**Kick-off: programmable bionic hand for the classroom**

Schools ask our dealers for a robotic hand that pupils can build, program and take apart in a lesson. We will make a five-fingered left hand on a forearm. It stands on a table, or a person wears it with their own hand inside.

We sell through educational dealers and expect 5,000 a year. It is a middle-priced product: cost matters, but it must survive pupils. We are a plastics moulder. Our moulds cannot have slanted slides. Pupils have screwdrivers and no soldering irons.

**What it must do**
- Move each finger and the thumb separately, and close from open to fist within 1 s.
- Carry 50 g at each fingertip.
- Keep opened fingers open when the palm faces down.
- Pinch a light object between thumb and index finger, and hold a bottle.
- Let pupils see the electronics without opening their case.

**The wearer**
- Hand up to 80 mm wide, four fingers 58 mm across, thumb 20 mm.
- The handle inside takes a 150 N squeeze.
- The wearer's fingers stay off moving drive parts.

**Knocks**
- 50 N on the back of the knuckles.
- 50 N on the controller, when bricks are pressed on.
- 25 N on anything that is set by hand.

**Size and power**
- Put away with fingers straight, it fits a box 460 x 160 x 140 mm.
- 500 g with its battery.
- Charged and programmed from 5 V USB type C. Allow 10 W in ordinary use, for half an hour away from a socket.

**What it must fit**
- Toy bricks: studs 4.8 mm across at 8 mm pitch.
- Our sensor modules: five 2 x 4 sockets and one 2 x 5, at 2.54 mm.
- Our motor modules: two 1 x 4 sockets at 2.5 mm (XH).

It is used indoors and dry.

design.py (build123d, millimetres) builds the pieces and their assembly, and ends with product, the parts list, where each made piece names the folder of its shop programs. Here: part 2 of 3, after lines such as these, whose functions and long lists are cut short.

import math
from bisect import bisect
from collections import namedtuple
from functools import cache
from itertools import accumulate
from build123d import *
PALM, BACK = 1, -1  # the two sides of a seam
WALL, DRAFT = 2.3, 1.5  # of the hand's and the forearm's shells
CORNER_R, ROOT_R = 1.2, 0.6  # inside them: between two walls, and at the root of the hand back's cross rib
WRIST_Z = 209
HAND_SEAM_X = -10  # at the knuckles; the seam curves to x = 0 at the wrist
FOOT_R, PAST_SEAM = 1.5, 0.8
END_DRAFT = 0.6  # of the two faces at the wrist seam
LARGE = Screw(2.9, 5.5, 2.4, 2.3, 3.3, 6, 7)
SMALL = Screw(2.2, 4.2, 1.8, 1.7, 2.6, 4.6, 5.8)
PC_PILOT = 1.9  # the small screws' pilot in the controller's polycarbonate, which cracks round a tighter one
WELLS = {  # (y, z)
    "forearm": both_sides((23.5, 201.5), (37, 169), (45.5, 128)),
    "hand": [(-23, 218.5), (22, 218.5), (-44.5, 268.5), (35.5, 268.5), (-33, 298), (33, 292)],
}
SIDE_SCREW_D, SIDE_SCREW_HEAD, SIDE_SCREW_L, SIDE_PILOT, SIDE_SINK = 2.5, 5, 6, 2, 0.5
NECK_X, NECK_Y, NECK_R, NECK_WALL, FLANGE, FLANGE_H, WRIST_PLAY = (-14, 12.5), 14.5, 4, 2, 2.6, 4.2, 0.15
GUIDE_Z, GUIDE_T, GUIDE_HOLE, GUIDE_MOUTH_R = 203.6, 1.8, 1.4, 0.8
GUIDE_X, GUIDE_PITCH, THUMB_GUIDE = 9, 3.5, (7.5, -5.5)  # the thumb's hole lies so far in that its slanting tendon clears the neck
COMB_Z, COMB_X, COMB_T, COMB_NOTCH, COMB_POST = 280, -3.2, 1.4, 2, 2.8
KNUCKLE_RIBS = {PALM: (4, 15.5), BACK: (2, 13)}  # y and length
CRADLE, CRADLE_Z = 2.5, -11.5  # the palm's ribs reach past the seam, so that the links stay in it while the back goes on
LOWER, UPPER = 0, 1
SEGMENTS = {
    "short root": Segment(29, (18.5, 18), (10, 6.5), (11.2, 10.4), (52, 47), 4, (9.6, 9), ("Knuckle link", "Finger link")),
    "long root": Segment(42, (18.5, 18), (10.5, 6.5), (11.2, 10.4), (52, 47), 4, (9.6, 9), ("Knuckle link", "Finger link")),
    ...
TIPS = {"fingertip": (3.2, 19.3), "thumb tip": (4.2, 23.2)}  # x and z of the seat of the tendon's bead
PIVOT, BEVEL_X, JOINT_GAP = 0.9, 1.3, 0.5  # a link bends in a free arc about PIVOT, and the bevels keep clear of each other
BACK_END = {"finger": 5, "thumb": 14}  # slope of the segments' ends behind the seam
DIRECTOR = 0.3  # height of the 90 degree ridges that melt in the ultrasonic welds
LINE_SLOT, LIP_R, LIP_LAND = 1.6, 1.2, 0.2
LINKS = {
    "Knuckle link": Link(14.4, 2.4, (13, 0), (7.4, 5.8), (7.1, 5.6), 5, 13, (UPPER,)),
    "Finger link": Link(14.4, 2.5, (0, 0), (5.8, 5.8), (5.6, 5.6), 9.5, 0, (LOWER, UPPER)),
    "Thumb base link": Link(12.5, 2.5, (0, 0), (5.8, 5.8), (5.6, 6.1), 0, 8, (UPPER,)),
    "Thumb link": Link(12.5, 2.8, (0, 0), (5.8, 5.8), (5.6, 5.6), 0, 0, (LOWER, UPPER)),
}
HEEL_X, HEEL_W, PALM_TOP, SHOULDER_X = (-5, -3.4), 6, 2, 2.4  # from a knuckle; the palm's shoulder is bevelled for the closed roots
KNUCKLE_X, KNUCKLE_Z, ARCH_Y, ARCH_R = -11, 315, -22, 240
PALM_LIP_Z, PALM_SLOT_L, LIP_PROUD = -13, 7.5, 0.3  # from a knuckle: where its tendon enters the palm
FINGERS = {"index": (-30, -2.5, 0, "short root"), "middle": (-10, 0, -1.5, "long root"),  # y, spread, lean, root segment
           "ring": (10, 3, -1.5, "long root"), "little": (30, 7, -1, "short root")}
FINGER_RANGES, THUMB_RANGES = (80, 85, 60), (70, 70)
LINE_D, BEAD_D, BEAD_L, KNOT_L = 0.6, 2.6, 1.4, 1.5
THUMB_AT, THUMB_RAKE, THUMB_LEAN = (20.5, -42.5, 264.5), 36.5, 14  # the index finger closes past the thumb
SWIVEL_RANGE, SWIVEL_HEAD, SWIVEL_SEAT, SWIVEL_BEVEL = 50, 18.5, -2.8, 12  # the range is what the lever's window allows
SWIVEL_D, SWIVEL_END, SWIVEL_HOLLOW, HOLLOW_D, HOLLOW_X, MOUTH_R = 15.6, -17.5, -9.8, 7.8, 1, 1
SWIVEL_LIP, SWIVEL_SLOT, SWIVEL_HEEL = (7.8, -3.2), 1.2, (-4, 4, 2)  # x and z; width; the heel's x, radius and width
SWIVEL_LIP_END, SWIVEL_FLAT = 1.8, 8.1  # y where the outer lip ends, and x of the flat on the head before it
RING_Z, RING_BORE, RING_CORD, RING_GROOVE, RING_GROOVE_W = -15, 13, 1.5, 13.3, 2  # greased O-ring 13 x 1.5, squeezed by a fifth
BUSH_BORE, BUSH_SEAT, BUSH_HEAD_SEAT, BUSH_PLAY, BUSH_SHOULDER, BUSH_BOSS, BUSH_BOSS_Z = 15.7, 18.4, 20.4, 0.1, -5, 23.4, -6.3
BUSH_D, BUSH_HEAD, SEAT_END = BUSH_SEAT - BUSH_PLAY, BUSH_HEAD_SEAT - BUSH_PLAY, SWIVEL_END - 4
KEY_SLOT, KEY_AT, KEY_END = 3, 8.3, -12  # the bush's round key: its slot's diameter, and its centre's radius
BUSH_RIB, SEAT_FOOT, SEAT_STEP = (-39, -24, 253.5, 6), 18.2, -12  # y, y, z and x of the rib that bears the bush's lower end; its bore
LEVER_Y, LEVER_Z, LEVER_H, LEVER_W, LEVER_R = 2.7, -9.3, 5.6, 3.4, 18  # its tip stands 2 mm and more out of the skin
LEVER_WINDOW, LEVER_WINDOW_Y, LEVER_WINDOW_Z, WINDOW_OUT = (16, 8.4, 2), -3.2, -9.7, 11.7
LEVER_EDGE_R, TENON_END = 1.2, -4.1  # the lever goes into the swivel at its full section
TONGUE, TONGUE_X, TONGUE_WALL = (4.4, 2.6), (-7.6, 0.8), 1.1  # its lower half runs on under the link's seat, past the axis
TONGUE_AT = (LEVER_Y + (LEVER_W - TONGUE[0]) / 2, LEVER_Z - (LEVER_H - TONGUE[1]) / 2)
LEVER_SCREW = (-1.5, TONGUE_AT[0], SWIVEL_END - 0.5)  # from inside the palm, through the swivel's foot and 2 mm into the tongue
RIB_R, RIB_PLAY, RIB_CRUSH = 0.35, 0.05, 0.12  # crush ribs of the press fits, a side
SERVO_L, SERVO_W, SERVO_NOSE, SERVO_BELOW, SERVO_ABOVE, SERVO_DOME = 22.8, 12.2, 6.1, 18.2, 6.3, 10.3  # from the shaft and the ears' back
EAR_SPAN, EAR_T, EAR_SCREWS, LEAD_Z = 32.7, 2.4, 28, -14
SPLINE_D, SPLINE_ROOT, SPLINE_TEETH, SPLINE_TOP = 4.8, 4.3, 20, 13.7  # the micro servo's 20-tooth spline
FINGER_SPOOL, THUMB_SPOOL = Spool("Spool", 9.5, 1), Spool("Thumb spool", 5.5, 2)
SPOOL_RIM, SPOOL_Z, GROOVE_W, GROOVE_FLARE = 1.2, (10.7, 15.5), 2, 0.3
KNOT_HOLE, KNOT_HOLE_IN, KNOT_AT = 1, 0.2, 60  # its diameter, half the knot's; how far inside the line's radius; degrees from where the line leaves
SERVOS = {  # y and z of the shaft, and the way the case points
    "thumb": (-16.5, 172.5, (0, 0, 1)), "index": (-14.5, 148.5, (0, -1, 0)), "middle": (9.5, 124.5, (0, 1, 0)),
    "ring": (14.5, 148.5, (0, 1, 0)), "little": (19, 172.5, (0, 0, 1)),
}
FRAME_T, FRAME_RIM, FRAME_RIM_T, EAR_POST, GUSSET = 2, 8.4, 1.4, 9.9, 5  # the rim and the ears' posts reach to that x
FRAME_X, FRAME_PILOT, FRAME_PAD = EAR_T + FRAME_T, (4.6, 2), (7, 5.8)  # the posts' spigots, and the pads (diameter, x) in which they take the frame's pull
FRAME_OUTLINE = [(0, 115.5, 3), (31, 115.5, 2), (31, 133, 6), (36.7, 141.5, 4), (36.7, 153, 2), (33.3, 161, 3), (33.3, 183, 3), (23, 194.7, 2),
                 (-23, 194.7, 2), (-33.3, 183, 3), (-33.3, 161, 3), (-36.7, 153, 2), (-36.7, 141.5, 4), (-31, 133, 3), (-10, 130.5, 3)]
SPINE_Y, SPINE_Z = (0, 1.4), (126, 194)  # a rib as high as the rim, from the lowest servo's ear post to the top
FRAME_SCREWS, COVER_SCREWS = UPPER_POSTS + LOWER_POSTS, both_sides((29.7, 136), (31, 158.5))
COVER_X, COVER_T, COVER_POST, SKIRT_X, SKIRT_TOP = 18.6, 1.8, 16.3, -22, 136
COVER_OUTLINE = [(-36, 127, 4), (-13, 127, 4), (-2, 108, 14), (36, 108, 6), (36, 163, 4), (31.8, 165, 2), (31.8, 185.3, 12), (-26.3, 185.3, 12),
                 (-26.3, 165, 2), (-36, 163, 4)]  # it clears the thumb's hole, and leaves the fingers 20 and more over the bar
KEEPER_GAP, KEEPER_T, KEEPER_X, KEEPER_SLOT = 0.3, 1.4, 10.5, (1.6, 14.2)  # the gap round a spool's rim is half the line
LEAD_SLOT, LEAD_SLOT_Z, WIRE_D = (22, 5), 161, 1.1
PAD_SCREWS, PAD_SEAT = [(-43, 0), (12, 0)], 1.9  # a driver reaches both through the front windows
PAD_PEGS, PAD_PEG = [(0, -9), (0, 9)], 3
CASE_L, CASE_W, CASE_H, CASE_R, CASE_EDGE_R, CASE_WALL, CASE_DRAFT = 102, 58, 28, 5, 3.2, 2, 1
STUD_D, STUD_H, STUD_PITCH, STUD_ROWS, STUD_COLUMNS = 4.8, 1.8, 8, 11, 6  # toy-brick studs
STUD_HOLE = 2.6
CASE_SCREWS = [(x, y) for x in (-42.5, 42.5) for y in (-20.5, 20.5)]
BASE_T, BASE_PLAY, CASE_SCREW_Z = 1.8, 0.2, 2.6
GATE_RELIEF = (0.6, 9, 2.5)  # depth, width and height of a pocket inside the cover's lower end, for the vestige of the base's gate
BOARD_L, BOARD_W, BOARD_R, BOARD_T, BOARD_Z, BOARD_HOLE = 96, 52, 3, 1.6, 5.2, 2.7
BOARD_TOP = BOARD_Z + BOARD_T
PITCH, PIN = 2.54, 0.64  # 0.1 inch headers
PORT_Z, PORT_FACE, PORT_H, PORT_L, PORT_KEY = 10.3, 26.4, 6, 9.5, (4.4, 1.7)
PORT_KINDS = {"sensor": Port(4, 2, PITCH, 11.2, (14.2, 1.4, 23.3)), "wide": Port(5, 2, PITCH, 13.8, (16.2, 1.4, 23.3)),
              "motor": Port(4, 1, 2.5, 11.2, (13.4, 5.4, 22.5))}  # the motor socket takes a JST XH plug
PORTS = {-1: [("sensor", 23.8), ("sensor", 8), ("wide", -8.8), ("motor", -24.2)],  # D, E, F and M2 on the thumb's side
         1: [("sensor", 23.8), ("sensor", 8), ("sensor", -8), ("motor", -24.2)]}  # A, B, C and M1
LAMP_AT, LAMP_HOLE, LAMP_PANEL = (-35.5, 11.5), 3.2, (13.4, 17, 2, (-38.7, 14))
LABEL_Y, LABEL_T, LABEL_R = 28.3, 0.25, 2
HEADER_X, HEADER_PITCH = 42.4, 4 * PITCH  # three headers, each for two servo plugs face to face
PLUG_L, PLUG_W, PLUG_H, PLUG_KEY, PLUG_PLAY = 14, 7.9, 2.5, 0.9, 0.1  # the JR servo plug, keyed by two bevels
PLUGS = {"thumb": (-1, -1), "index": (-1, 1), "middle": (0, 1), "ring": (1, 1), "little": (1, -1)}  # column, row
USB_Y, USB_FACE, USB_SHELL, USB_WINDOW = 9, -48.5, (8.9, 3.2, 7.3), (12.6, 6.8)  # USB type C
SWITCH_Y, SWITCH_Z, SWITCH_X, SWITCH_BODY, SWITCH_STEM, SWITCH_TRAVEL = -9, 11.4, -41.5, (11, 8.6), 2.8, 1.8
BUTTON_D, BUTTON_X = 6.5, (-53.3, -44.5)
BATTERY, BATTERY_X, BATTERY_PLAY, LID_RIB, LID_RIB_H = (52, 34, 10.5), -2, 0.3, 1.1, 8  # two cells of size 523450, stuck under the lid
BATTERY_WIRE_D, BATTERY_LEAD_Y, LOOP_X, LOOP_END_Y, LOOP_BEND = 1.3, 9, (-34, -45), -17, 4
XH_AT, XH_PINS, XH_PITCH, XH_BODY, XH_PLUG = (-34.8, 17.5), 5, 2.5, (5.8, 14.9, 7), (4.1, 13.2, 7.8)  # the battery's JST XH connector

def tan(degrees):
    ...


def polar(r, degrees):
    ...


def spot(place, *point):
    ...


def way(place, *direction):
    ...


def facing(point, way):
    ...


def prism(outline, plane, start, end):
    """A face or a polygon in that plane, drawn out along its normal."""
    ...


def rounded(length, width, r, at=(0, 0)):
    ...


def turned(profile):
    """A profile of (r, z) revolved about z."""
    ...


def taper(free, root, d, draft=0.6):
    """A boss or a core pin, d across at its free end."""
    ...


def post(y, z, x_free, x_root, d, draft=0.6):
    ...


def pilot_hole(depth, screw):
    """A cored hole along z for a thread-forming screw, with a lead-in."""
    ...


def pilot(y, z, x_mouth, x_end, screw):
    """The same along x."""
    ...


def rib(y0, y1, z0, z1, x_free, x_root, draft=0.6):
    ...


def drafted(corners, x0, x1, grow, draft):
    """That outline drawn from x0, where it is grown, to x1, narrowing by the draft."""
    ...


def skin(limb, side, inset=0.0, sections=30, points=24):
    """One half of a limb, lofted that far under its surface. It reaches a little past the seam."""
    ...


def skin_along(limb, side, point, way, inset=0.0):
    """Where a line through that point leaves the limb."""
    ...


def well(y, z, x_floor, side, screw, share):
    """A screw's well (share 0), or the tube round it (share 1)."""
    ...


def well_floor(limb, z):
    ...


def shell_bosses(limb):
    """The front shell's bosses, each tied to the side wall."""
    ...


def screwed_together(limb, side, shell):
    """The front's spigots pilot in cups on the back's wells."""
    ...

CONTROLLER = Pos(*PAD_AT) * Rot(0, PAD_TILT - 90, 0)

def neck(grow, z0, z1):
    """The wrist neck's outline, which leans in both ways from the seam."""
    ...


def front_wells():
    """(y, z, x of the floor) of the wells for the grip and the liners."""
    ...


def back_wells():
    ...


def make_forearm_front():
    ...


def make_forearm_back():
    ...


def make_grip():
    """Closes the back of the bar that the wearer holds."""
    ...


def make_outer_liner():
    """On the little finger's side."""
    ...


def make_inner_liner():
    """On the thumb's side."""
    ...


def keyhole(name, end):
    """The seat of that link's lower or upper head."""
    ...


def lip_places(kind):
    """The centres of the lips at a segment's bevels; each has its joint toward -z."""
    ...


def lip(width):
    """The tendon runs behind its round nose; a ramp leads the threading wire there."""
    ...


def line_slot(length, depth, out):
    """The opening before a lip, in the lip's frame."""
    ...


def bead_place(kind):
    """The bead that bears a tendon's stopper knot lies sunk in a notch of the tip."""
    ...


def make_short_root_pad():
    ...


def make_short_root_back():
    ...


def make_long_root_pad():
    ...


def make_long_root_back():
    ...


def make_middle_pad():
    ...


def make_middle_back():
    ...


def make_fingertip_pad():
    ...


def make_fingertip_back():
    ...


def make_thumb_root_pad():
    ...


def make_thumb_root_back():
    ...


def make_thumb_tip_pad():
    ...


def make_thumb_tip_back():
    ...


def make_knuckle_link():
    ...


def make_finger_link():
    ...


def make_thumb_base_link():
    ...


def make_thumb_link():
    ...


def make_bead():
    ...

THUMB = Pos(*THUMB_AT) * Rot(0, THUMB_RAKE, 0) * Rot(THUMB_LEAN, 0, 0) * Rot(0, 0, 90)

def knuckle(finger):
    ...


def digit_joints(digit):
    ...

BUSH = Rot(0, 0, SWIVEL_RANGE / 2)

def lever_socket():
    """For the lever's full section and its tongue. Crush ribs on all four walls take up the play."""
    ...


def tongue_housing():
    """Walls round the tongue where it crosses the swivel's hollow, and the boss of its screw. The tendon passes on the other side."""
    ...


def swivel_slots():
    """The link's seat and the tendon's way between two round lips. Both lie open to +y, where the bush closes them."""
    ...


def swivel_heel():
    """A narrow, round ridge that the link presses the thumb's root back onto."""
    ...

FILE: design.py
def make_thumb_swivel():
    groove, half = RING_GROOVE / 2, RING_GROOVE_W / 2
    shaft = lambda z: (SWIVEL_D / 2 + (z - LEVER_Z - LEVER_H / 2) * tan(0.55), z)
    with BuildPart() as swivel:
        with BuildSketch(Plane.XZ):
            Polygon((0, -JOINT_GAP), (0, SWIVEL_END), (SWIVEL_D / 2 - 0.6, SWIVEL_END), shaft(SWIVEL_END + 0.5), shaft(RING_Z - half - 0.1),
                    (groove, RING_Z - half), (groove, RING_Z + half), shaft(RING_Z + half + 0.1), shaft(SWIVEL_SEAT), (SWIVEL_HEAD / 2, SWIVEL_SEAT),
                    (SWIVEL_HEAD / 2, -JOINT_GAP - 0.7), (SWIVEL_HEAD / 2 - 0.7, -JOINT_GAP), align=None)
        revolve(axis=Axis.Z)
        split(bisect_by=Plane((BEVEL_X, 0, -JOINT_GAP), z_dir=(-tan(SWIVEL_BEVEL), 0, -1)))
        split(bisect_by=Plane.YZ.offset(SWIVEL_FLAT), keep=Keep.BOTTOM)
        add(swivel_heel())
        add(taper((HOLLOW_X, 0, SWIVEL_HOLLOW), (HOLLOW_X, 0, SWIVEL_END - 1), HOLLOW_D, 1), mode=Mode.SUBTRACT)
        fillet(swivel.faces().sort_by(Axis.Z)[0].inner_wires().edges(), MOUTH_R)
        add(tongue_housing())
        add(lever_socket(), mode=Mode.SUBTRACT)
        add(facing(LEVER_SCREW, (0, 0, 1)) * pilot_hole(TONGUE_AT[1] - LEVER_SCREW[2], SMALL), mode=Mode.SUBTRACT)
        add(swivel_slots(), mode=Mode.SUBTRACT)
    return swivel.part


def bush_slot():
    """Its ends stop the lever."""
    ends = [(Rot(0, 0, -way * SWIVEL_RANGE / 2) * Pos(-r, LEVER_Y + way * LEVER_W / 2)).position for way, r in ((1, 4), (1, 30), (-1, 30), (-1, 4))]
    return prism([(p.X, p.Y) for p in ends], Plane.XY, LEVER_Z - LEVER_H / 2 - 0.3, LEVER_Z + LEVER_H / 2 + 0.15)


def make_thumb_bush():
    """Its key sets the lever's stops to the window."""
    bore, r, ridge = BUSH_BORE / 2, BUSH_D / 2, (BUSH_SEAT + BUSH_HEAD) / 4
    with BuildPart() as bush:
        with BuildSketch(Plane.XZ):
            Polygon((bore + 0.5, SWIVEL_SEAT), (bore + 0.1, SWIVEL_SEAT - 0.6), (bore - 0.03, SWIVEL_END), (r - 0.55, SWIVEL_END), (r - 0.15, SWIVEL_END + 0.6),
                    (r, BUSH_SHOULDER), (ridge - DIRECTOR, BUSH_SHOULDER), (ridge, BUSH_SHOULDER - DIRECTOR), (ridge + DIRECTOR, BUSH_SHOULDER),
                    (BUSH_HEAD / 2, BUSH_SHOULDER), (BUSH_HEAD / 2, SWIVEL_SEAT), align=None)
        revolve(axis=Axis.Z)
        add(taper((0, KEY_AT, BUSH_SHOULDER), (0, KEY_AT, KEY_END + 0.5), KEY_SLOT - BUSH_PLAY, -0.6) - Solid.make_cylinder(bore + 0.5, 20, Plane.XY.offset(SWIVEL_END)))
        add(bush_slot(), mode=Mode.SUBTRACT)
    return bush.part


def tongue_hole():
    """The screw's end stands in it as a cross pin."""
    x, y, _ = LEVER_SCREW
    return taper((x, y, LEVER_Z), (x, y, SWIVEL_END), SMALL.d + 0.15)


def make_thumb_lever():
    """Turns the swivel, and keeps it in its bush; with its screw taken out, it pulls out and frees the thumb. It points to -x."""
    root = Plane.YZ.offset(TONGUE_X[0])
    with BuildPart() as lever:
        with BuildSketch(root) as grip:
            with Locations((LEVER_Y, LEVER_Z)):
                RectangleRounded(LEVER_W, LEVER_H, LEVER_EDGE_R)
        extrude(amount=-TONGUE_X[0] - LEVER_R, taper=0.6)
        fillet(lever.faces().sort_by(Axis.X)[0].edges(), 1)
        extrude(grip.sketch, amount=TENON_END - TONGUE_X[0])
        with BuildSketch(root):
            with Locations(TONGUE_AT):
                RectangleRounded(*TONGUE, 0.5)
        extrude(amount=TONGUE_X[1] - TONGUE_X[0])
        chamfer(lever.faces().sort_by(Axis.X)[-1].edges(), 0.3)
        add(tongue_hole(), mode=Mode.SUBTRACT)
    return lever.part


def make_o_ring():
    with BuildPart() as ring:
        Torus((RING_BORE + RING_CORD) / 2, RING_CORD / 2)
    return ring.part


# ======== Hand
def behind_hand_seam(shift=0.0):
    a, b = Vector(shift, 0, WRIST_Z), Vector(HAND_SEAM_X + shift, 0, KNUCKLE_Z)
    corners = [b, (b.X, 0, 400), (-100, 0, 400), (-100, 0, 150), (a.X, 0, 150), a]
    rim = Wire([Edge.make_bezier(a, (b.X, 0, (a.Z + b.Z) / 2), b), *Wire.make_polygon(corners, close=False).edges()])
    return Solid.extrude(Pos(0, -100, 0) * Face(rim), (0, 200, 0))


def arch(side, drop):
    """All that lies under the knuckles' arch, and under the bevel of the palm's shoulder."""
    r, slope = ARCH_R - PALM_TOP - drop, LINKS["Knuckle link"].rest + FINGER_RANGES[0] - SEGMENTS["long root"].bevel[LOWER]
    x = KNUCKLE_X + SHOULDER_X - HAND_SEAM_X - drop * tan(slope / 2)
    crown = [(r - x * tan(2), x), (r - x * tan(2) - 50 * tan(slope), x + 50)] if side == PALM else [(r - 50 * tan(2), 50)]
    return Plane((HAND_SEAM_X, ARCH_Y, KNUCKLE_Z - ARCH_R), (0, 0, -1), (side, 0, 0)) * turned([(0, -20), (r + 20 * tan(2), -20), *crown, (0, crown[-1][1])])


def knuckle_seats():
    half = LINKS["Knuckle link"].width / 2
    return [knuckle(finger) * prism(keyhole("Knuckle link", LOWER), Plane.XZ, -half, half) for finger in FINGERS]


def heel_top():
    """x and z of its back and front edges, from a root segment."""
    return [(x, JOINT_GAP - x * tan(BACK_END["finger"])) for x in HEEL_X]


def heels():
    """The stops that the links press the root segments back onto."""
    back, front = heel_top()
    outline = [back, front, (front[0] + 1.2, -4), (back[0] - 3, -4)]
    return [digit_joints(finger)[0].segment * prism(outline, Plane.XZ, -HEEL_W / 2, HEEL_W / 2) for finger in FINGERS]


def guide_slot():
    return neck(-NECK_WALL / 2 + 0.1, GUIDE_Z - 0.05, GUIDE_Z + GUIDE_T + 0.05)


@cache
def hand_body(side, share):
    """A hand shell's outside (share 0), its room (1), or the surface between them."""
    wall, low = share * WALL, WRIST_Z - WALL - FLANGE_H
    with BuildPart() as flange:
        add(neck(FLANGE, low, WRIST_Z))
        split(bisect_by=Plane((0, 0, WRIST_Z - WALL - WRIST_PLAY), z_dir=(-side * tan(END_DRAFT), 0, -1)))
        split(bisect_by=Plane((0, 0, low), z_dir=(-side * tan(END_DRAFT), 0, 1)))
    with BuildPart() as body:
        add(skin("hand", side, wall))
        add(arch(side, wall), mode=Mode.INTERSECT)
        split(bisect_by=Plane((0, 0, WRIST_Z + 0.02 + wall), z_dir=(-side * tan(END_DRAFT), 0, 1)))
        if share == 1 and side == BACK:
            add(behind_hand_seam(PAST_SEAM / 2), mode=Mode.INTERSECT)
            fillet(body.edges().filter_by(lambda e: e.center().X < HAND_SEAM_X - WALL), CORNER_R)  # under the knuckles and over the wrist
        add(neck(-share * NECK_WALL, low + 0.5 - 2 * share, WRIST_Z + WALL + 1))
        if not share:
            add([flange.part, *(heels() if side == BACK else [])])
        if side == BACK:
            add([well(y, z, well_floor("hand", z), side, LARGE, share) for y, z in WELLS["hand"]], mode=Mode.SUBTRACT)
    return body.part


def knuckle_ribs(side, z0, z1, x_root):
    y, x_free = KNUCKLE_RIBS[side][0], HAND_SEAM_X - KNUCKLE_X - side * CRADLE
    return [knuckle(finger) * rib(v - 0.7, v + 0.7, z0, z1, x_free, x_root) for finger in FINGERS for v in (-y, y)]


def hand_shell(side, ribs, slots=()):
    with BuildPart() as room:
        add(hand_body(side, 1))
        if slots:
            add(slots)
        add([*ribs, *knuckle_ribs(side, -KNUCKLE_RIBS[side][1], 2, side * 22)], mode=Mode.SUBTRACT)
        if side == BACK:
            fillet(room.edges().filter_by(lambda e: abs(e.center().Z - COMB_Z) < COMB_T and e.center().X < HAND_SEAM_X), ROOT_R)
    with BuildPart() as shell:
        add(hand_body(side, 0))
        add(behind_hand_seam(), mode=Mode.SUBTRACT if side == PALM else Mode.INTERSECT)
        add(room.part, mode=Mode.SUBTRACT)
        if side == PALM:
            add(knuckle_ribs(side, CRADLE_Z, CRADLE_Z + 4, SHOULDER_X))
        add([*knuckle_seats(), guide_slot()], mode=Mode.SUBTRACT)
    return screwed_together("hand", side, shell.part)


def bush_seat():
    head, bore, foot = BUSH_HEAD_SEAT / 2, BUSH_SEAT / 2, SEAT_FOOT / 2
    return [THUMB * turned([(0, 10), (head, 10), (head, BUSH_SHOULDER), (bore, BUSH_SHOULDER), (bore, SEAT_STEP), (foot, SEAT_STEP), (foot, SEAT_END), (0, SEAT_END)]),
            THUMB * BUSH * Solid.make_cylinder(KEY_SLOT / 2, -KEY_END, Plane((0, KEY_AT, KEY_END)))]


def lever_window():
    middle = (THUMB * Pos(-WINDOW_OUT, LEVER_WINDOW_Y, LEVER_WINDOW_Z)).position
    return Pos(middle) * Rot(0, THUMB_RAKE, 0) * prism(rounded(*LEVER_WINDOW), Plane.XZ, -8, 30)


def comb_y(finger):
    """Each notch lies in its finger's plane."""
    place = knuckle(finger).position
    return place.Y + (COMB_Z - place.Z) * tan(FINGERS[finger][1])


def comb():
    """A rib across the palm. Each tendon passes it between two round posts, over a round floor."""
    past, apart = HAND_SEAM_X - 1, (COMB_NOTCH + COMB_POST) / 2
    posts = [comb_y(finger) + side * apart for finger in FINGERS for side in (-1, 1)]
    floors = [rib(a, b, COMB_Z - LIP_R + 0.1, COMB_Z + LIP_R - 0.1, COMB_X, 35) for a, b in zip(posts[::2], posts[1::2])]
    return [*(post(y, COMB_Z, past, 35, COMB_POST) for y in posts),
            *(rib(a, b, COMB_Z - COMB_T / 2, COMB_Z + COMB_T / 2, past, 35) for a, b in zip([-50, *posts[1::2]], [*posts[::2], 50])),
            *(floor.fillet(1, floor.faces().sort_by(Axis.X)[0].edges().filter_by(Axis.Y)) for floor in floors)]


@cache
def palm_lip(finger):
    """The centre of the lip by which a tendon leaves the palm; it stands a little proud of the wall's inside."""
    place = knuckle(finger) * Rot(0, -FINGERS[finger][2], 0) * Pos(0, 0, PALM_LIP_Z)
    inside = skin_along("hand", PALM, place.position, (1, 0, 0), WALL)
    return place * Pos(inside.X - place.position.X + LIP_R - LIP_PROUD, 0, 0) * Rot(180, 0, 0)


def line_entries():
    return [palm_lip(finger) * line_slot(PALM_SLOT_L, palm_lip(finger).position.X - HAND_SEAM_X, WALL) for finger in FINGERS]


@cache
def palm_moulding():
    y0, y1, z, x = BUSH_RIB
    bush_boss = Solid.extrude(THUMB * rounded(BUSH_BOSS, BUSH_BOSS + 4, BUSH_BOSS / 2 - 1, (0, 2, BUSH_BOSS_Z)), (30, 0, 0))
    lips = [palm_lip(finger) * lip(2 * KNUCKLE_RIBS[PALM][0]) for finger in FINGERS]
    with BuildPart() as shell:
        add(hand_shell(PALM, [*shell_bosses("hand"), bush_boss, rib(y0, y1, z - 0.8, z + 0.8, x, 40), *comb(), *lips], line_entries()))
        add(lever_window(), mode=Mode.SUBTRACT)
    return shell.part


def make_palm_shell():
    with BuildPart() as shell:
        add(palm_moulding())
        add(bush_seat(), mode=Mode.SUBTRACT)
    return shell.part


def make_hand_back():
    return hand_shell(BACK, [rib(-50, 50, COMB_Z - COMB_T / 2, COMB_Z + COMB_T / 2, 0, -35)])


def guide_hole(digit):
    """x and y; the fingers' holes follow the thumb's in a row."""
    x, y = THUMB_GUIDE
    return x if digit == "thumb" else GUIDE_X, y + list(SERVOS).index(digit) * GUIDE_PITCH


def make_wrist_guide():
    with BuildPart() as guide:
        add(neck(-NECK_WALL / 2, 0, GUIDE_T))
        with Locations(*map(guide_hole, SERVOS)):
            Hole(GUIDE_HOLE / 2)
        fillet(guide.edges().filter_by(GeomType.CIRCLE).filter_by(lambda e: e.radius < GUIDE_HOLE), GUIDE_MOUTH_R)
    return guide.part


# ======== Drives
def servo_place(digit):
    y, z, way = SERVOS[digit]
    return Plane((0, y, z), way, (1, 0, 0)).location


def spool_of(digit):
    return THUMB_SPOOL if digit == "thumb" else FINGER_SPOOL


def winding(digit):
    """Which way about x the spool turns to pull; each line leaves on the side toward the middle."""
    return math.copysign(1, SERVOS[digit][0])


def spool_place(digit):
    y, z, _ = SERVOS[digit]
    return Plane((0, y, z), (0, -winding(digit), 0), (1, 0, 0)).location * Rot(0, 0, winding(digit) * KNOT_AT)


SERVO_MIDDLE = SERVO_L / 2 - SERVO_NOSE
EAR_HOLES = [(SERVO_MIDDLE + way * EAR_SCREWS / 2, 0) for way in (-1, 1)]


def spline(more=0.0):
    return [polar((SPLINE_ROOT if k % 2 else SPLINE_D) / 2 + more, k * 180 / SPLINE_TEETH) for k in range(2 * SPLINE_TEETH)]


def make_servo_case():
    with BuildPart() as case:
        with BuildSketch(Plane.XY.offset(-SERVO_BELOW)):
            with Locations((SERVO_MIDDLE, 0)):
                RectangleRounded(SERVO_L, SERVO_W, 0.8)
        extrude(amount=SERVO_BELOW + SERVO_ABOVE)
        with BuildSketch():
            with Locations((SERVO_MIDDLE, 0)):
                RectangleRounded(EAR_SPAN, SERVO_W, 0.8)
            with Locations(*EAR_HOLES):
                Circle(SMALL.d / 2 + 0.1, mode=Mode.SUBTRACT)
        extrude(amount=EAR_T)
        with BuildSketch(Plane.XY.offset(SERVO_ABOVE)):
            Circle(SERVO_W / 2 - 0.1)
            with Locations((SERVO_NOSE, 0)):
                Circle(2.7)
        extrude(amount=SERVO_DOME - SERVO_ABOVE)
        with Locations((0, 0, SERVO_DOME)):
            Hole(SPLINE_D / 2 + 0.05, 6)
    return case.part


def make_servo_output():
    with BuildPart() as output:
        add(turned([(0, SERVO_DOME - 6), (SPLINE_D / 2, SERVO_DOME - 6), (SPLINE_D / 2, SPOOL_Z[0] - 0.1), (0, SPOOL_Z[0] - 0.1)]))
        add(prism(spline(), Plane.XY, SPOOL_Z[0] - 0.1, SPLINE_TOP))
        with Locations((0, 0, SPLINE_TOP)):
            Hole(1, 6)
    return output.part


def knot_hole(size):
    """The line comes up from the groove through this hole in the outer flange, and is knotted on top."""
    return Solid.make_cylinder(KNOT_HOLE / 2, 4, Plane((size.r - KNOT_HOLE_IN, 0, sum(SPOOL_Z) / 2)))


def spool(size):
    (low, high), drum, rim = SPOOL_Z, size.r - LINE_D / 2, size.r + SPOOL_RIM
    under, over = (low + high - GROOVE_W) / 2, (low + high + GROOVE_W) / 2
    with BuildPart() as part:
        with BuildSketch(Plane.XZ):
            Polygon((1.15, low), (rim, low), (rim, under - GROOVE_FLARE), (drum, under), (drum, over), (rim, over + GROOVE_FLARE), (rim, high - 0.3),
                    (rim - 0.3, high), (1.15, high), align=None)
        revolve(axis=Axis.Z)
        if size == FINGER_SPOOL:
            with BuildSketch(Plane.XY.offset(low)):
                Circle(drum - 1.6)
                Circle(SPLINE_D / 2 + 1.6, mode=Mode.SUBTRACT)
            extrude(amount=SPLINE_TOP - low, mode=Mode.SUBTRACT)
        add([prism(spline(0.02), Plane.XY, low, SPLINE_TOP), taper((0, 0, low + 0.4), (0, 0, low), SPLINE_ROOT, 45)], mode=Mode.SUBTRACT)
        add(knot_hole(size), mode=Mode.SUBTRACT)
    return part.part


def make_spool():
    return spool(FINGER_SPOOL)


def make_thumb_spool():
    return spool(THUMB_SPOOL)


def ear_spots():
    return [(servo_place(digit) * Pos(*hole)).position for digit in SERVOS for hole in EAR_HOLES]


def make_servo_frame():
    """The servos go in from behind, so that their leads needn't pass it."""
    pocket = lambda x, more: (Pos(0, 0, x) * rounded(SERVO_L + more, SERVO_W + more, 0.6, (SERVO_MIDDLE, 0))).outer_wire()
    window = Solid.make_loft([pocket(EAR_T, 1.2), pocket(EAR_T + 0.4, 0.4), pocket(EAR_POST, 0.4)], True)
    with BuildPart() as frame:
        add(drafted(FRAME_OUTLINE, EAR_T, FRAME_RIM, 0, 1))
        add(drafted(FRAME_OUTLINE, FRAME_RIM, FRAME_X, -FRAME_RIM_T, 1), mode=Mode.SUBTRACT)
        add(rib(*SPINE_Y, *SPINE_Z, FRAME_RIM, FRAME_X))
        add([post(p.Y, p.Z, EAR_POST, EAR_T, SMALL.boss - 0.4) for p in ear_spots()])
        add([post(y, z, COVER_POST, EAR_T, SMALL.boss) for y, z in COVER_SCREWS])
        add([post(y, z, FRAME_PAD[1], EAR_T, FRAME_PAD[0]) for y, z in FRAME_SCREWS])
        add([servo_place(digit) * window for digit in SERVOS], mode=Mode.SUBTRACT)
        add([post(p.Y, p.Z, EAR_POST + 1, EAR_T - 1, SMALL.pilot - 0.1) for p in ear_spots()], mode=Mode.SUBTRACT)
        add([solid for y, z in FRAME_SCREWS for solid in (post(y, z, FRAME_PAD[1] + 1, EAR_T, LARGE.clear), post(y, z, EAR_T + FRAME_PILOT[1] + 0.1, EAR_T, FRAME_PILOT[0] - 0.3, 5))],
            mode=Mode.SUBTRACT)
        add([pilot(y, z, COVER_POST, FRAME_X, SMALL) for y, z in COVER_SCREWS], mode=Mode.SUBTRACT)
    return frame.part


def keeper_r(digit):
    return spool_of(digit).r + SPOOL_RIM + KEEPER_GAP


def keeper_room(digit):
    """A ring's bore, and the slot by which the line leaves: it points at its hole in the wrist guide."""
    (y, z, _), r, (width, top) = SERVOS[digit], keeper_r(digit), KEEPER_SLOT
    line, depth = -winding(digit) * spool_of(digit).r, COVER_X - KEEPER_X
    slant = math.degrees(math.atan2(y + line - guide_hole(digit)[1], GUIDE_Z - z))
    bore = turned([(0, 0), (r + 0.3, 0), (r + 0.03, 0.5), (r - 0.06, depth), (0, depth)])
    return [facing((KEEPER_X, y, z), (1, 0, 0)) * bore.fillet(KEEPER_T / 2, bore.faces().sort_by(Axis.Z)[-1].edges()),
            Pos(0, y, z) * Rot(slant, 0, 0) * rib(line - width / 2, line + width / 2, 0, 2 * r, top, KEEPER_X - 1, 2)]


def keepers():
    """Rings close round the spools, in which a slack line stays, and the screws' cups, with their roots on a skin of the cover's plate."""
    with BuildPart() as rings:
        add([post(y, z, KEEPER_X, COVER_X, 2 * (keeper_r(digit) + KEEPER_T - 0.1), 0.7) for digit, (y, z, _) in SERVOS.items()])
        fillet(rings.edges().filter_by(lambda e: e.geom_type not in (GeomType.LINE, GeomType.CIRCLE)), COVER_T / 2)  # where two rings meet
        add([*cover_wells(1), drafted(COVER_OUTLINE, COVER_X, COVER_X + 0.3, 1, 1)])
        fillet(rings.faces().filter_by(Axis.X).filter_by_position(Axis.X, COVER_X - 0.01, COVER_X + 0.01).face().inner_wires().edges(), KEEPER_T / 2)
        add([tool for digit in SERVOS for tool in keeper_room(digit)], mode=Mode.SUBTRACT)
    return rings.part


def cover_wells(share):
    """The wells that sink the screws' heads (share 0), or the cups round them (share 1)."""
    return [post(y, z, COVER_POST + COVER_T - share * (COVER_T + 0.6), COVER_X + COVER_T + 0.1 - share, SMALL.head + 0.6 + 2.4 * share) for y, z in COVER_SCREWS]


def skirt_end():
    """The skirt only guards the cover's lower edge, where the fingers pass."""
    return prism([(SKIRT_X, SKIRT_TOP - 4), (COVER_X, SKIRT_TOP), (COVER_X, WRIST_Z), (SKIRT_X, WRIST_Z)], Plane.XZ, -50, 50)

def make_drive_cover():
    """Keeps the wearer's fingers off the drives, and the lines on their spools."""
    with BuildPart() as room:
        add(drafted(COVER_OUTLINE, SKIRT_X, COVER_X, 0.7 - COVER_T, 1))
        fillet(room.faces().sort_by(Axis.X)[-1].edges(), COVER_T / 2)
        add(skirt_end())
        add(keepers(), mode=Mode.SUBTRACT)
    with BuildPart() as cover:
        add(drafted(COVER_OUTLINE, SKIRT_X, COVER_X + COVER_T, 0.7, 1))
        fillet(cover.faces().sort_by(Axis.X)[-1].edges(), COVER_T - 0.4)
        add(room.part, mode=Mode.SUBTRACT)
        add(cover_wells(0), mode=Mode.SUBTRACT)
        add([solid for y, z in COVER_SCREWS for solid in (post(y, z, COVER_X, COVER_POST - 1, SMALL.clear), post(y, z, COVER_POST, COVER_POST - 1, SMALL.boss + 0.15, 15))],
            mode=Mode.SUBTRACT)
    return cover.part


# ======== Controller
@cache
def case_body(share):
    wall = share * CASE_WALL
    with BuildPart() as body:
        with BuildSketch(Plane.XY.offset(-share)):
            RectangleRounded(CASE_L - 2 * wall, CASE_W - 2 * wall, CASE_R - wall)
        extrude(amount=CASE_H - wall + share, taper=CASE_DRAFT)
        fillet(body.faces().sort_by(Axis.Z)[-1].edges(), CASE_EDGE_R - wall)
    return body.part


@cache
def port_window(kind):
    port = PORT_KINDS[kind]
    with BuildSketch() as outline:
        with Locations((0, PORT_Z)):
            Rectangle(port.mouth + 0.2, PORT_H + (0.3 if port.rows == 2 else 1.2))
        if port.rows == 2:
            with Locations((0, PORT_Z + PORT_H / 2)):
                Rectangle(PORT_KEY[0], 2 * PORT_KEY[1])
    return outline.face()


def label_outline(kind, more=0.0):
    length, low, high = PORT_KINDS[kind].label
    return rounded(length + 2 * more, high - low + 2 * more, LABEL_R, (0, (low + high) / 2))


def port_place(side, x):
    """A port faces -y in its own frame."""
    return Pos(x, 0, 0) * Rot(0, 0, 90 + side * 90)


def port_places(wanted):
    return [port_place(side, x) for side, ports in PORTS.items() for kind, x in ports if kind == wanted]


def plug_outline(more=0.0):
    y, z, key = PLUG_W / 2 + more, PLUG_H / 2 + more, PLUG_KEY + more * (2 - math.sqrt(2))
    return [(-y, -z), (y, -z), (y, z - key), (y - key, z), (key - y, z), (-y, z - key)]


def plug_window(column):
    """It takes two plugs, and only the right way round."""
    end = Plane.YZ.offset(CASE_L / 2 - CASE_WALL - 1)
    with BuildPart() as tool:
        with BuildSketch(end):
            with Locations(*[(column * HEADER_PITCH, PORT_Z + row * PITCH / 2) for row in (-1, 1)]):
                Polygon(*plug_outline(PLUG_PLAY), align=None)
        extrude(amount=CASE_L / 2)
        with BuildSketch(end.offset(CASE_WALL + 0.4)):
            with Locations((column * HEADER_PITCH, PORT_Z)):
                Rectangle(PLUG_W + 2 * PLUG_PLAY + 0.1, PITCH + PLUG_H + 2 * PLUG_PLAY + 0.1)
        extrude(amount=0.8, taper=-40)
    return tool.part


def case_openings():
    """Windows and label recesses, by the way that they face."""
    inside, end = CASE_W / 2 - CASE_WALL - 1, CASE_L / 2 - CASE_WALL - 1
    sides = {name: [port_place(side, x) * prism(face, Plane.XZ, start, CASE_W) for kind, x in PORTS[side]
                    for face, start in ((port_window(kind), inside), (label_outline(kind, 0.15), LABEL_Y))]
             for name, side in (("-Y", -1), ("+Y", 1))}
    sides["-Y"] += [prism(rounded(*LAMP_PANEL), Plane.XZ, LABEL_Y, CASE_W), taper((LAMP_AT[0], -inside, LAMP_AT[1]), (LAMP_AT[0], -CASE_W, LAMP_AT[1]), LAMP_HOLE)]
    return sides | {
        "+X": [plug_window(column) for column in (-1, 0, 1)],
        "-X": [prism(rounded(*USB_WINDOW, 2.5, (USB_Y, BOARD_TOP + USB_SHELL[1] / 2)), Plane.YZ, -CASE_L, -end),
               Solid.make_cylinder(BUTTON_D / 2 + 0.25, 50, Plane((-end, SWITCH_Y, SWITCH_Z), z_dir=(-1, 0, 0)))]}


def make_controller_cover():
    """The ribs under its lid make the battery's pocket."""
    length, width, _ = (size + 2 * BATTERY_PLAY for size in BATTERY)
    with BuildPart() as room:
        add(case_body(1))
        with BuildSketch(Plane.XY.offset(CASE_H - CASE_WALL)):
            with Locations((BATTERY_X, 0)):
                with GridLocations(STUD_PITCH, width + 12, 7, 2):
                    Rectangle(LID_RIB + 0.2, 12)
                with GridLocations(length + LID_RIB + 0.2, 1, 2, 1):
                    Rectangle(LID_RIB + 0.2, 12)
        extrude(amount=-LID_RIB_H, taper=0.7, mode=Mode.SUBTRACT)
        with BuildSketch():
            with Locations((CASE_WALL - CASE_L / 2, 0)):
                RectangleRounded(2 * GATE_RELIEF[0], GATE_RELIEF[1], 0.5)
        extrude(amount=GATE_RELIEF[2], taper=CASE_DRAFT)
    with BuildPart() as cover:
        add(case_body(0))
        add(room.part, mode=Mode.SUBTRACT)
        with BuildSketch(Plane.XY.offset(CASE_H)):
            with GridLocations(STUD_PITCH, STUD_PITCH, STUD_ROWS, STUD_COLUMNS):
                Circle(STUD_D / 2)
                Circle(STUD_HOLE / 2, mode=Mode.SUBTRACT)
        extrude(amount=STUD_H)
        add([taper((x, y, BOARD_TOP), (x, y, CASE_H - 1), SMALL.boss + 0.2) for x, y in CASE_SCREWS])
        add([taper((x, y, CASE_H - 5), (x, y, BOARD_TOP - 1), PC_PILOT - 0.25, 0.5) for x, y in CASE_SCREWS], mode=Mode.SUBTRACT)
        add([tool for tools in case_openings().values() for tool in tools], mode=Mode.SUBTRACT)
    return cover.part


def make_controller_base():
    inset = CASE_WALL + BASE_PLAY
    with BuildPart() as base:
        with BuildSketch():
            RectangleRounded(CASE_L - 2 * inset, CASE_W - 2 * inset, CASE_R - CASE_WALL)
        extrude(amount=BOARD_Z, taper=CASE_DRAFT)
        with BuildSketch(Plane.XY.offset(BOARD_Z)):
            RectangleRounded(CASE_L - 2 * (inset + BASE_T), CASE_W - 2 * (inset + BASE_T), 1.2)
        extrude(amount=BASE_T - BOARD_Z, taper=CASE_DRAFT, mode=Mode.SUBTRACT)
        add([taper((x, y, BOARD_Z), (x, y, 1), SMALL.head + 2.6, 1) for x, y in CASE_SCREWS])
        add([taper((x, y, BOARD_Z), (x, y, 1), SMALL.boss, 1) for x, y in PAD_SCREWS])
        with Locations(*[Pos(x, y, 0) * Rot(180, 0, 0) for x, y in CASE_SCREWS]):
            CounterBoreHole(SMALL.clear / 2, SMALL.head / 2 + 0.3, CASE_SCREW_Z)
        with Locations(*PAD_SCREWS):
            Hole(PC_PILOT / 2)
        with Locations(*PAD_PEGS):
            Hole(PAD_PEG / 2)
    return base.part


def make_board():
    with BuildPart() as board:
        with BuildSketch():
            RectangleRounded(BOARD_L, BOARD_W, BOARD_R)
            with Locations(*CASE_SCREWS):
                Circle(BOARD_HOLE / 2, mode=Mode.SUBTRACT)
        extrude(amount=BOARD_T)
    return board.part


def label(kind):
    """Self-adhesive film round a socket."""
    with BuildPart() as film:
        with BuildSketch():
            add(label_outline(kind))
            add(port_window(kind), mode=Mode.SUBTRACT)
        extrude(amount=LABEL_T)
    return film.part


def make_sensor_label():
    return label("sensor")


def make_wide_label():
    return label("wide")


def make_motor_label():
    return label("motor")


def socket(kind):
    """A right-angle shrouded header on the board."""
    port = PORT_KINDS[kind]
    mouth = Plane.XZ.offset(PORT_FACE)
    with BuildPart() as part:
        with Locations((0, -PORT_FACE, BOARD_TOP)):
            Box(port.mouth + 1.2, PORT_L, 2 * (PORT_Z - BOARD_TOP), align=(Align.CENTER, Align.MIN, Align.MIN))
            Box(port.pins_along * port.pitch, PORT_L + 2 * port.rows, 5, align=(Align.CENTER, Align.MIN, Align.MIN))
        with BuildSketch(mouth):
            with Locations((0, PORT_Z)):
                Rectangle(port.mouth - 0.4, PORT_H - 0.4)
            with Locations((0, PORT_Z + (PORT_H if port.rows == 2 else -PORT_H) / 2)):
                Rectangle(PORT_KEY[0] - 0.4 if port.rows == 2 else port.mouth - 3, 2)
        extrude(amount=-7, mode=Mode.SUBTRACT)
        with BuildSketch(mouth.offset(-7)):
            with Locations((0, PORT_Z)):
                with GridLocations(port.pitch, port.pitch, port.pins_along, port.rows):
                    Rectangle(PIN, PIN)
        extrude(amount=6)
    return part.part


def make_sensor_socket():
    return socket("sensor")


def make_wide_socket():
    return socket("wide")


def make_motor_socket():
    return socket("motor")


def make_servo_header():
    with BuildPart() as header:
        with Locations((HEADER_X, 0, BOARD_TOP)):
            Box(PITCH, 3 * PITCH, PORT_Z + PITCH - BOARD_TOP, align=(Align.MAX, Align.CENTER, Align.MIN))
            Box(7, 3 * PITCH, 5, align=(Align.MAX, Align.CENTER, Align.MIN))
        with BuildSketch(Plane.YZ.offset(HEADER_X)):
            with Locations((0, PORT_Z)):
                with GridLocations(PITCH, PITCH, 3, 2):
                    Rectangle(PIN, PIN)
        extrude(amount=6)
    return header.part


def make_servo_plug():
    with BuildPart() as plug:
        with BuildSketch(Plane.YZ):
            Polygon(*plug_outline(), align=None)
        extrude(amount=PLUG_L)
        with BuildSketch(Plane.YZ):
            with GridLocations(PITCH, 1, 3, 1):
                Rectangle(PIN - 0.04, PIN - 0.04)  # its contacts grip the pins
        extrude(amount=7, mode=Mode.SUBTRACT)
    return plug.part


def plug_place(digit):
    column, row = PLUGS[digit]
    return CONTROLLER * Pos(HEADER_X, column * HEADER_PITCH, PORT_Z + row * PITCH / 2)


def make_battery():
    """With the foam tape on its top."""
    with BuildPart() as pack:
        Box(*BATTERY, align=(Align.CENTER, Align.CENTER, Align.MAX))
        fillet(pack.edges().filter_by(Axis.X), 2.5)
    return pack.part


def make_battery_socket():
    with BuildPart() as xh:
        Box(*XH_BODY, align=(Align.CENTER, Align.CENTER, Align.MIN))
        with BuildSketch(Plane.XY.offset(XH_BODY[2])):
            Rectangle(XH_PLUG[0] + 0.1, XH_PLUG[1] + 0.1)
            with GridLocations(1, XH_PITCH, 1, XH_PINS):
                Rectangle(PIN, PIN, mode=Mode.SUBTRACT)
            with Locations((XH_PLUG[0] / 2, 0)):
                with GridLocations(1, XH_PITCH * (XH_PINS - 1), 1, 2):
                    Rectangle(2, 1.2)
        extrude(amount=2 - XH_BODY[2], mode=Mode.SUBTRACT)
    return xh.part


def make_battery_plug():
    with BuildPart() as plug:
        with BuildSketch():
            Rectangle(*XH_PLUG[:2])
            with Locations((XH_PLUG[0] / 2, 0)):
                with GridLocations(1, XH_PITCH * (XH_PINS - 1), 1, 2):
                    Rectangle(1.4, 1)
        extrude(amount=XH_PLUG[2])
        with BuildSketch():
            with GridLocations(1, XH_PITCH, 1, XH_PINS):
                Rectangle(PIN - 0.04, PIN - 0.04)  # its contacts grip the pins
        extrude(amount=5.5, mode=Mode.SUBTRACT)
    return plug.part


def make_usb_socket():
    width, height, length = USB_SHELL
    with BuildPart() as usb:
        with BuildSketch(Plane.YZ):
            RectangleRounded(width, height, 1.3)
        extrude(amount=length)
        with BuildSketch(Plane.YZ):
            RectangleRounded(width - 0.6, height - 0.6, 1)
            Rectangle(6.7, 0.7, mode=Mode.SUBTRACT)
        extrude(amount=6.2, mode=Mode.SUBTRACT)
    return usb.part


def make_switch_body():
    length, width = SWITCH_BODY
    with BuildPart() as body:
        Box(length, width, 2 * (SWITCH_Z - BOARD_TOP), align=(Align.MIN, Align.CENTER, Align.CENTER))
        Box(4 + SWITCH_TRAVEL, SWITCH_STEM + 0.1, SWITCH_STEM + 0.1, align=(Align.MIN, Align.CENTER, Align.CENTER), mode=Mode.SUBTRACT)
    return body.part


def make_switch_plunger():
    with BuildPart() as plunger:
        with Locations((4, 0, 0)):
            Box(11, SWITCH_STEM, SWITCH_STEM, align=(Align.MAX, Align.CENTER, Align.CENTER))
    return plunger.part


def make_button():
    """Along z, from its open end."""
    length = BUTTON_X[1] - BUTTON_X[0]
    with BuildPart() as button:
        add(taper((0, 0, length), (0, 0, 0), BUTTON_D - 0.2))
        chamfer(button.faces().sort_by(Axis.Z)[-1].edges(), 0.4)
        with BuildSketch():
            Rectangle(SWITCH_STEM + 2 * RIB_PLAY, SWITCH_STEM + 2 * RIB_PLAY)
            with PolarLocations(SWITCH_STEM / 2 + RIB_R - RIB_CRUSH, 4):
                Circle(RIB_R, mode=Mode.SUBTRACT)
        extrude(amount=4, mode=Mode.SUBTRACT)
        add(taper((0, 0, length - 2), (0, 0, 3), SWITCH_STEM - 0.4), mode=Mode.SUBTRACT)
    return button.part


# ======== Screws
def pan_screw(d, head, head_h, length, point):
    with BuildPart() as screw:
        add(turned([(0, -length), (d / 2 - point * 0.45, -length), (d / 2, point - length), (d / 2, 0), (head / 2, 0),
                    (head / 2, head_h * 0.55), (head / 3, head_h), (0, head_h)]))
        with BuildSketch(Plane.XY.offset(head_h)):
            Rectangle(head * 0.5, d * 0.22)
            Rectangle(d * 0.22, head * 0.5)
        extrude(amount=-head_h * 0.5, mode=Mode.SUBTRACT)
    return screw.part


def tapping_screw(size, length):
    return pan_screw(size.d, size.head, size.head_h, length, 0.8 * size.d)


def make_side_screw():
    r, head = SIDE_SCREW_D / 2, SIDE_SCREW_HEAD / 2
    with BuildPart() as screw:
        add(turned([(0, -SIDE_SCREW_L), (r - 0.4, -SIDE_SCREW_L), (r, 0.8 - SIDE_SCREW_L), (r, r - head), (head, 0), (head, 0.25), (0, 0.25)]))
        with BuildSketch(Plane.XY.offset(0.25)):
            Rectangle(head, r * 0.44)
            Rectangle(r * 0.44, head)
        extrude(amount=-1.1, mode=Mode.SUBTRACT)
    return screw.part


# ======== Where everything goes
DIGITS = list(SERVOS)
JOINTS = [joint for digit in DIGITS for joint in digit_joints(digit)]


def segment_places(kind):
    return [joint.segment for joint in JOINTS if joint.kind == kind]


def link_places(name):
    return [joint.place for joint in JOINTS if joint.link == name]


def shell_screw_places():
    """Six for the hand, six for the forearm, four for the frame."""
    return ([facing((well_floor(limb, z), y, z), (-1, 0, 0)) for limb in ("hand", "forearm") for y, z in WELLS[limb]]
            + [facing((FRAME_PAD[1], y, z), (1, 0, 0)) for y, z in FRAME_SCREWS])


def case_screw_places():
    """Four for the controller's case, ten for the servos' ears."""
    return ([CONTROLLER * facing((x, y, CASE_SCREW_Z), (0, 0, -1)) for x, y in CASE_SCREWS]
            + [facing(p, (-1, 0, 0)) for p in ear_spots()])


def small_screw_places():
    """Four for the drive cover; two each for the controller, the grip, and the liners' front and back."""
    return ([facing((COVER_POST + COVER_T, y, z), (1, 0, 0)) for y, z in COVER_SCREWS]
            + [CONTROLLER * facing((x, y, -PAD_SEAT), (0, 0, -1)) for x, y in PAD_SCREWS]
            + [facing((x, y, z), (side, 0, 0)) for side, wells in ((PALM, front_wells()), (BACK, back_wells())) for y, z, x in wells])


def label_places(kind):
    return [CONTROLLER * place * Plane.XZ.offset(LABEL_Y).location for place in port_places(kind)]


def line_travel(digit):
    """How much tendon closes the digit: the two lips of each joint draw together, less what winds further round them."""
    below = Vector(SWIVEL_LIP[0], 0, SWIVEL_LIP[1]) if digit == "thumb" else (knuckle(digit).inverse() * palm_lip(digit)).position
    pivot, travel = Vector(PIVOT, 0, 0), 0
    for joint in digit_joints(digit):
        lips = lip_places(joint.kind)
        straight = (joint.place.inverse() * joint.segment * lips[LOWER]).position
        bent = pivot + (straight - pivot).rotate(Axis.Y, joint.range)
        travel += (straight - below).length - (bent - below).length - (LIP_R + LINE_D / 2) * math.radians(joint.range)
        below = lips[-1].position - Vector(0, 0, SEGMENTS[joint.kind].length)
    return travel


def spool_range(digit):
    return round(math.degrees(line_travel(digit) / spool_of(digit).r))


def run(corners, bend):
    """A cable's way: straight from corner to corner, rounded within that distance of each."""
    through = []
    for k, ((body_a, a), (body_b, b)) in enumerate(zip(corners, corners[1:])):
        along, back = (b - a).normalized(), min(bend, 0.45 * (b - a).length)
        through += [[body_a, a + along * back * (k > 0), along], [body_b, b - along * back * (k < len(corners) - 2), along]]
    return through


def knot(body, place):
    """A stopper knot that stands on that place."""
    return [[body, spot(place, *polar(LINE_D, angle), LINE_D / 2 + (KNOT_L - LINE_D) * angle / 540), way(place, *polar(1, angle + 90), 0)] for angle in range(0, 541, 90)]


def tendon(digit):
    """From a knot on the spool, down its hole and round it, out of its keeper, through the wrist guide and the palm, to a knot behind the bead."""
    place, (_, r, turns), turn, body = spool_place(digit), spool_of(digit), -winding(digit), f"{digit} spool"
    hole, last = place * Pos(r - KNOT_HOLE_IN, 0, SPOOL_Z[1]), 360 * turns + KNOT_AT
    coil = lambda angle: spot(place, *polar(r + 0.05, turn * angle), (sum(SPOOL_Z) + GROOVE_W - LINE_D) / 2 - LINE_D * angle / 360)
    wound = [[body, point, -along] for _, point, along in knot(body, hole)[::-1]] + [[body, spot(hole, 0, 0, z), way(place, 0, 0, -1)] for z in (-0.2, -1.1)]
    wound += [[body, coil(angle), way(place, *polar(1, turn * (angle + 90)), 0)] for angle in (12, *range(40, last, 45))]
    behind = lambda lip_place: spot(lip_place, -LIP_R - LINE_D / 2, 0, 0)
    corners = [("arm", coil(last)), *(("arm", Vector(*guide_hole(digit), z)) for z in (GUIDE_Z, GUIDE_Z + GUIDE_T))]
    if digit == "thumb":
        corners += [("arm", spot(THUMB, HOLLOW_X + 2, -2.4, SWIVEL_END - 0.5)), ("swivel", spot(THUMB, HOLLOW_X + HOLLOW_D / 2 - LINE_D, 0, SWIVEL_HOLLOW - 1.5)),
                    ("swivel", spot(THUMB, SWIVEL_LIP[0] - LIP_R - SWIVEL_SLOT + LINE_D / 2, 0, SWIVEL_LIP[1]))]
    else:
        corners += [("arm", Vector(COMB_X - LINE_D / 2, comb_y(digit), COMB_Z)), ("arm", behind(palm_lip(digit)))]
    for joint in digit_joints(digit):
        corners += [(joint.name, behind(joint.segment * lip_place)) for lip_place in lip_places(joint.kind)]
    bead = joint.segment * bead_place(joint.kind)
    corners += [(joint.name, spot(bead, 0, 0, z)) for z in (-2.5, BEAD_L)]
    return {"d": LINE_D, "finish": "#d8d4cc plastic", "through": wound + run(corners, 1) + knot(joint.name, bead * Pos(0, 0, BEAD_L))}


def battery_leads():
    """Two each for plus and minus, and the thermistor's between them. Their loop lies under the lid, between the battery and the case's lower end."""
    (near, far), end, middle, top = LOOP_X, BATTERY_X - BATTERY[0] / 2, CASE_H - CASE_WALL - BATTERY[2] / 2, BOARD_TOP + 2 + XH_PLUG[2]
    r, wires = (near - far) / 2, []
    for k, colour in enumerate(("#c8281e", "#c8281e", "#e8e4dc", "#1c1c1c", "#1c1c1c"), -2):
        plug, z, over = Vector(XH_AT[0], XH_AT[1] + k * XH_PITCH), middle + k * (BATTERY_WIRE_D + 0.1), top + LOOP_BEND + (k + 2.1) * 1.1
        through = [((end, BATTERY_LEAD_Y, z), (-1, 0, 0)), ((near, BATTERY_LEAD_Y + near - end, z), (0, -1, 0)), ((near, LOOP_END_Y + r, z), (0, -1, 0)),
                   ((near - r, LOOP_END_Y, z), (-1, 0, 0)), ((far, LOOP_END_Y + r, z), (0, 1, 0)), ((far, 0, z), (0, 1, 0)),
                   (plug + (*polar(LOOP_BEND, 225), over), (1, 1, 0)), *((plug + (0, 0, level), (0, 0, -1)) for level in (over - LOOP_BEND, top))]
        wires.append({"d": BATTERY_WIRE_D, "finish": f"{colour} rubber",
                      "through": [["arm", spot(CONTROLLER, *point), way(CONTROLLER, *along).normalized()] for point, along in through]})
    return wires


def servo_lead(digit):
    """Ground, 5 V and pulse side by side: from the servo, out of the back, down into its plug."""
    servo, plug, across, upright = servo_place(digit), plug_place(digit), Vector(0, 1, 0), Vector(0, 0, 1)
    start, out, flat = spot(servo, -SERVO_NOSE, 0, LEAD_Z), way(servo, -1, 0, 0), way(servo, 0, 1, 0)
    y, flat = (DIGITS.index(digit) - 2) * 3.4 * WIRE_D, across if abs(flat.Y) > 0.5 else upright
    middle = [(start, flat), (start + out * (5.5 if flat == across else 4.5), flat)]
    if flat == upright:
        middle += [(Vector(-21.5, middle[1][0].Y, start.Z + 1), upright), (Vector(-21.5, y, LEAD_SLOT_Z - 0.5), across)]
    else:
        middle += [(Vector(-21.5, y, LEAD_SLOT_Z), across)]
    middle += [(Vector(-28, y, LEAD_SLOT_Z), across), (spot(plug, PLUG_L + 11 + PLUGS[digit][1], 0, -1.5), across * 1.4),
               (spot(plug, PLUG_L, 0, 0), across * (PITCH / WIRE_D))]
    return [{"d": WIRE_D, "finish": f"{colour} rubber", "through": run([("arm", point + side * k * WIRE_D) for point, side in middle], 8)}
            for k, colour in ((-1, "#6b3a24"), (0, "#c8281e"), (1, "#e8b81c"))]


def copies(piece, first, last=None):
    return [f"{piece}-{n}" for n in range(first, (last or first) + 1)]


def halves_of(joint):
    """The pad and the back above that joint."""
    n = [j.name for j in JOINTS if j.kind == joint.kind].index(joint.name) + 1
    return [f"{joint.kind.capitalize()} {half}-{n}" for half in ("pad", "back")]


def link_of(joint):
    return f"{joint.link}-{[j.name for j in JOINTS if j.link == joint.link].index(joint.name) + 1}"


def put(things, direction, travel):
    return {"put": [things] if isinstance(things, str) else things, "from": direction, "travel": travel}


def digit_steps(digit):
    """Welded segments and links slide together from the side, tip first."""
    joints, steps = digit_joints(digit), []
    groups = [{"group": j.name, "steps": [{"put": halves_of(j)[:1]}, put(halves_of(j)[1:], way(j.segment, -1, 0, 0), 8)]} for j in joints]
    side = way(joints[0].place, 0, -1, 0)
    for joint in joints[::-1]:
        steps += [put(f"@{joint.name}", side, 25), put(link_of(joint), side, 22)]
    steps.insert(1, put(copies("Bead", DIGITS.index(digit) + 1), way(joints[-1].segment, 0, 0, 1), 8))
    if digit == "thumb":
        steps += [put("Thumb swivel-1", side, 22), put("O-ring-1", way(THUMB, 0, 0, -1), 6)]
    return [*groups, {"group": digit, "steps": steps}]


if __name__ == "__main__":
    pads = {"short root": make_short_root_pad(), "long root": make_long_root_pad(), "middle": make_middle_pad(),
            "fingertip": make_fingertip_pad(), "thumb root": make_thumb_root_pad(), "thumb tip": make_thumb_tip_pad()}
    backs = {"short root": make_short_root_back(), "long root": make_long_root_back(), "middle": make_middle_back(),
             "fingertip": make_fingertip_back(), "thumb root": make_thumb_root_back(), "thumb tip": make_thumb_tip_back()}
    every = lambda piece, places: [place * piece for place in places]
    servos, spools = [servo_place(d) for d in DIGITS], [spool_place(d) for d in DIGITS]
    switch = CONTROLLER * Pos(SWITCH_X, SWITCH_Y, SWITCH_Z)
    assembly = Compound(children=[
        Location() * make_forearm_back(),  # Forearm back-1
        Location() * make_forearm_front(),  # Forearm front-1
        Location() * make_grip(),  # Grip-1
        Location() * make_inner_liner(),  # Inner liner-1
        Location() * make_outer_liner(),  # Outer liner-1
        Location() * make_palm_shell(),  # Palm shell-1
        Location() * make_hand_back(),  # Hand back-1
        Pos(0, 0, GUIDE_Z) * make_wrist_guide(),  # Wrist guide-1
        THUMB * BUSH * make_thumb_bush(),  # Thumb bush-1
        THUMB * make_thumb_swivel(),  # Thumb swivel-1
        THUMB * make_thumb_lever(),  # Thumb lever-1
        THUMB * Pos(0, 0, RING_Z) * make_o_ring(),  # O-ring-1
        *every(pads["short root"], segment_places("short root")),  # Short root pad
        *every(backs["short root"], segment_places("short root")),  # Short root back
        *every(pads["long root"], segment_places("long root")),  # Long root pad
        *every(backs["long root"], segment_places("long root")),  # Long root back
        *every(pads["middle"], segment_places("middle")),  # Middle pad
        *every(backs["middle"], segment_places("middle")),  # Middle back
        *every(pads["fingertip"], segment_places("fingertip")),  # Fingertip pad
        *every(backs["fingertip"], segment_places("fingertip")),  # Fingertip back
        *every(pads["thumb root"], segment_places("thumb root")),  # Thumb root pad
        *every(backs["thumb root"], segment_places("thumb root")),  # Thumb root back
        *every(pads["thumb tip"], segment_places("thumb tip")),  # Thumb tip pad
        *every(backs["thumb tip"], segment_places("thumb tip")),  # Thumb tip back
        *every(make_knuckle_link(), link_places("Knuckle link")),  # Knuckle link
        *every(make_finger_link(), link_places("Finger link")),  # Finger link
        THUMB * make_thumb_base_link(),  # Thumb base link-1
        *every(make_thumb_link(), link_places("Thumb link")),  # Thumb link
        *every(make_bead(), [j.segment * bead_place(j.kind) for j in JOINTS if j.kind in TIPS]),  # Bead
        Location() * make_servo_frame(),  # Servo frame-1
        Location() * make_drive_cover(),  # Drive cover-1
        *every(make_servo_case(), servos),  # Servo case
        *every(make_servo_output(), spools),  # Servo output
        spools[0] * make_thumb_spool(),  # Thumb spool-1
        *every(make_spool(), spools[1:]),  # Spool
        CONTROLLER * make_controller_base(),  # Controller base-1
        CONTROLLER * make_controller_cover(),  # Controller cover-1
        CONTROLLER * Pos(0, 0, BOARD_Z) * make_board(),  # Board-1
        *every(make_sensor_socket(), [CONTROLLER * place for place in port_places("sensor")]),  # Sensor socket
        *every(make_wide_socket(), [CONTROLLER * place for place in port_places("wide")]),  # Wide socket
        *every(make_motor_socket(), [CONTROLLER * place for place in port_places("motor")]),  # Motor socket
        *every(make_sensor_label(), label_places("sensor")),  # Sensor label
        *every(make_wide_label(), label_places("wide")),  # Wide label
        *every(make_motor_label(), label_places("motor")),  # Motor label
        *every(make_servo_header(), [CONTROLLER * Pos(0, column * HEADER_PITCH) for column in (-1, 0, 1)]),  # Servo header
        *every(make_servo_plug(), [plug_place(d) for d in DIGITS]),  # Servo plug
        CONTROLLER * Pos(USB_FACE, USB_Y, BOARD_TOP + USB_SHELL[1] / 2) * make_usb_socket(),  # USB socket-1
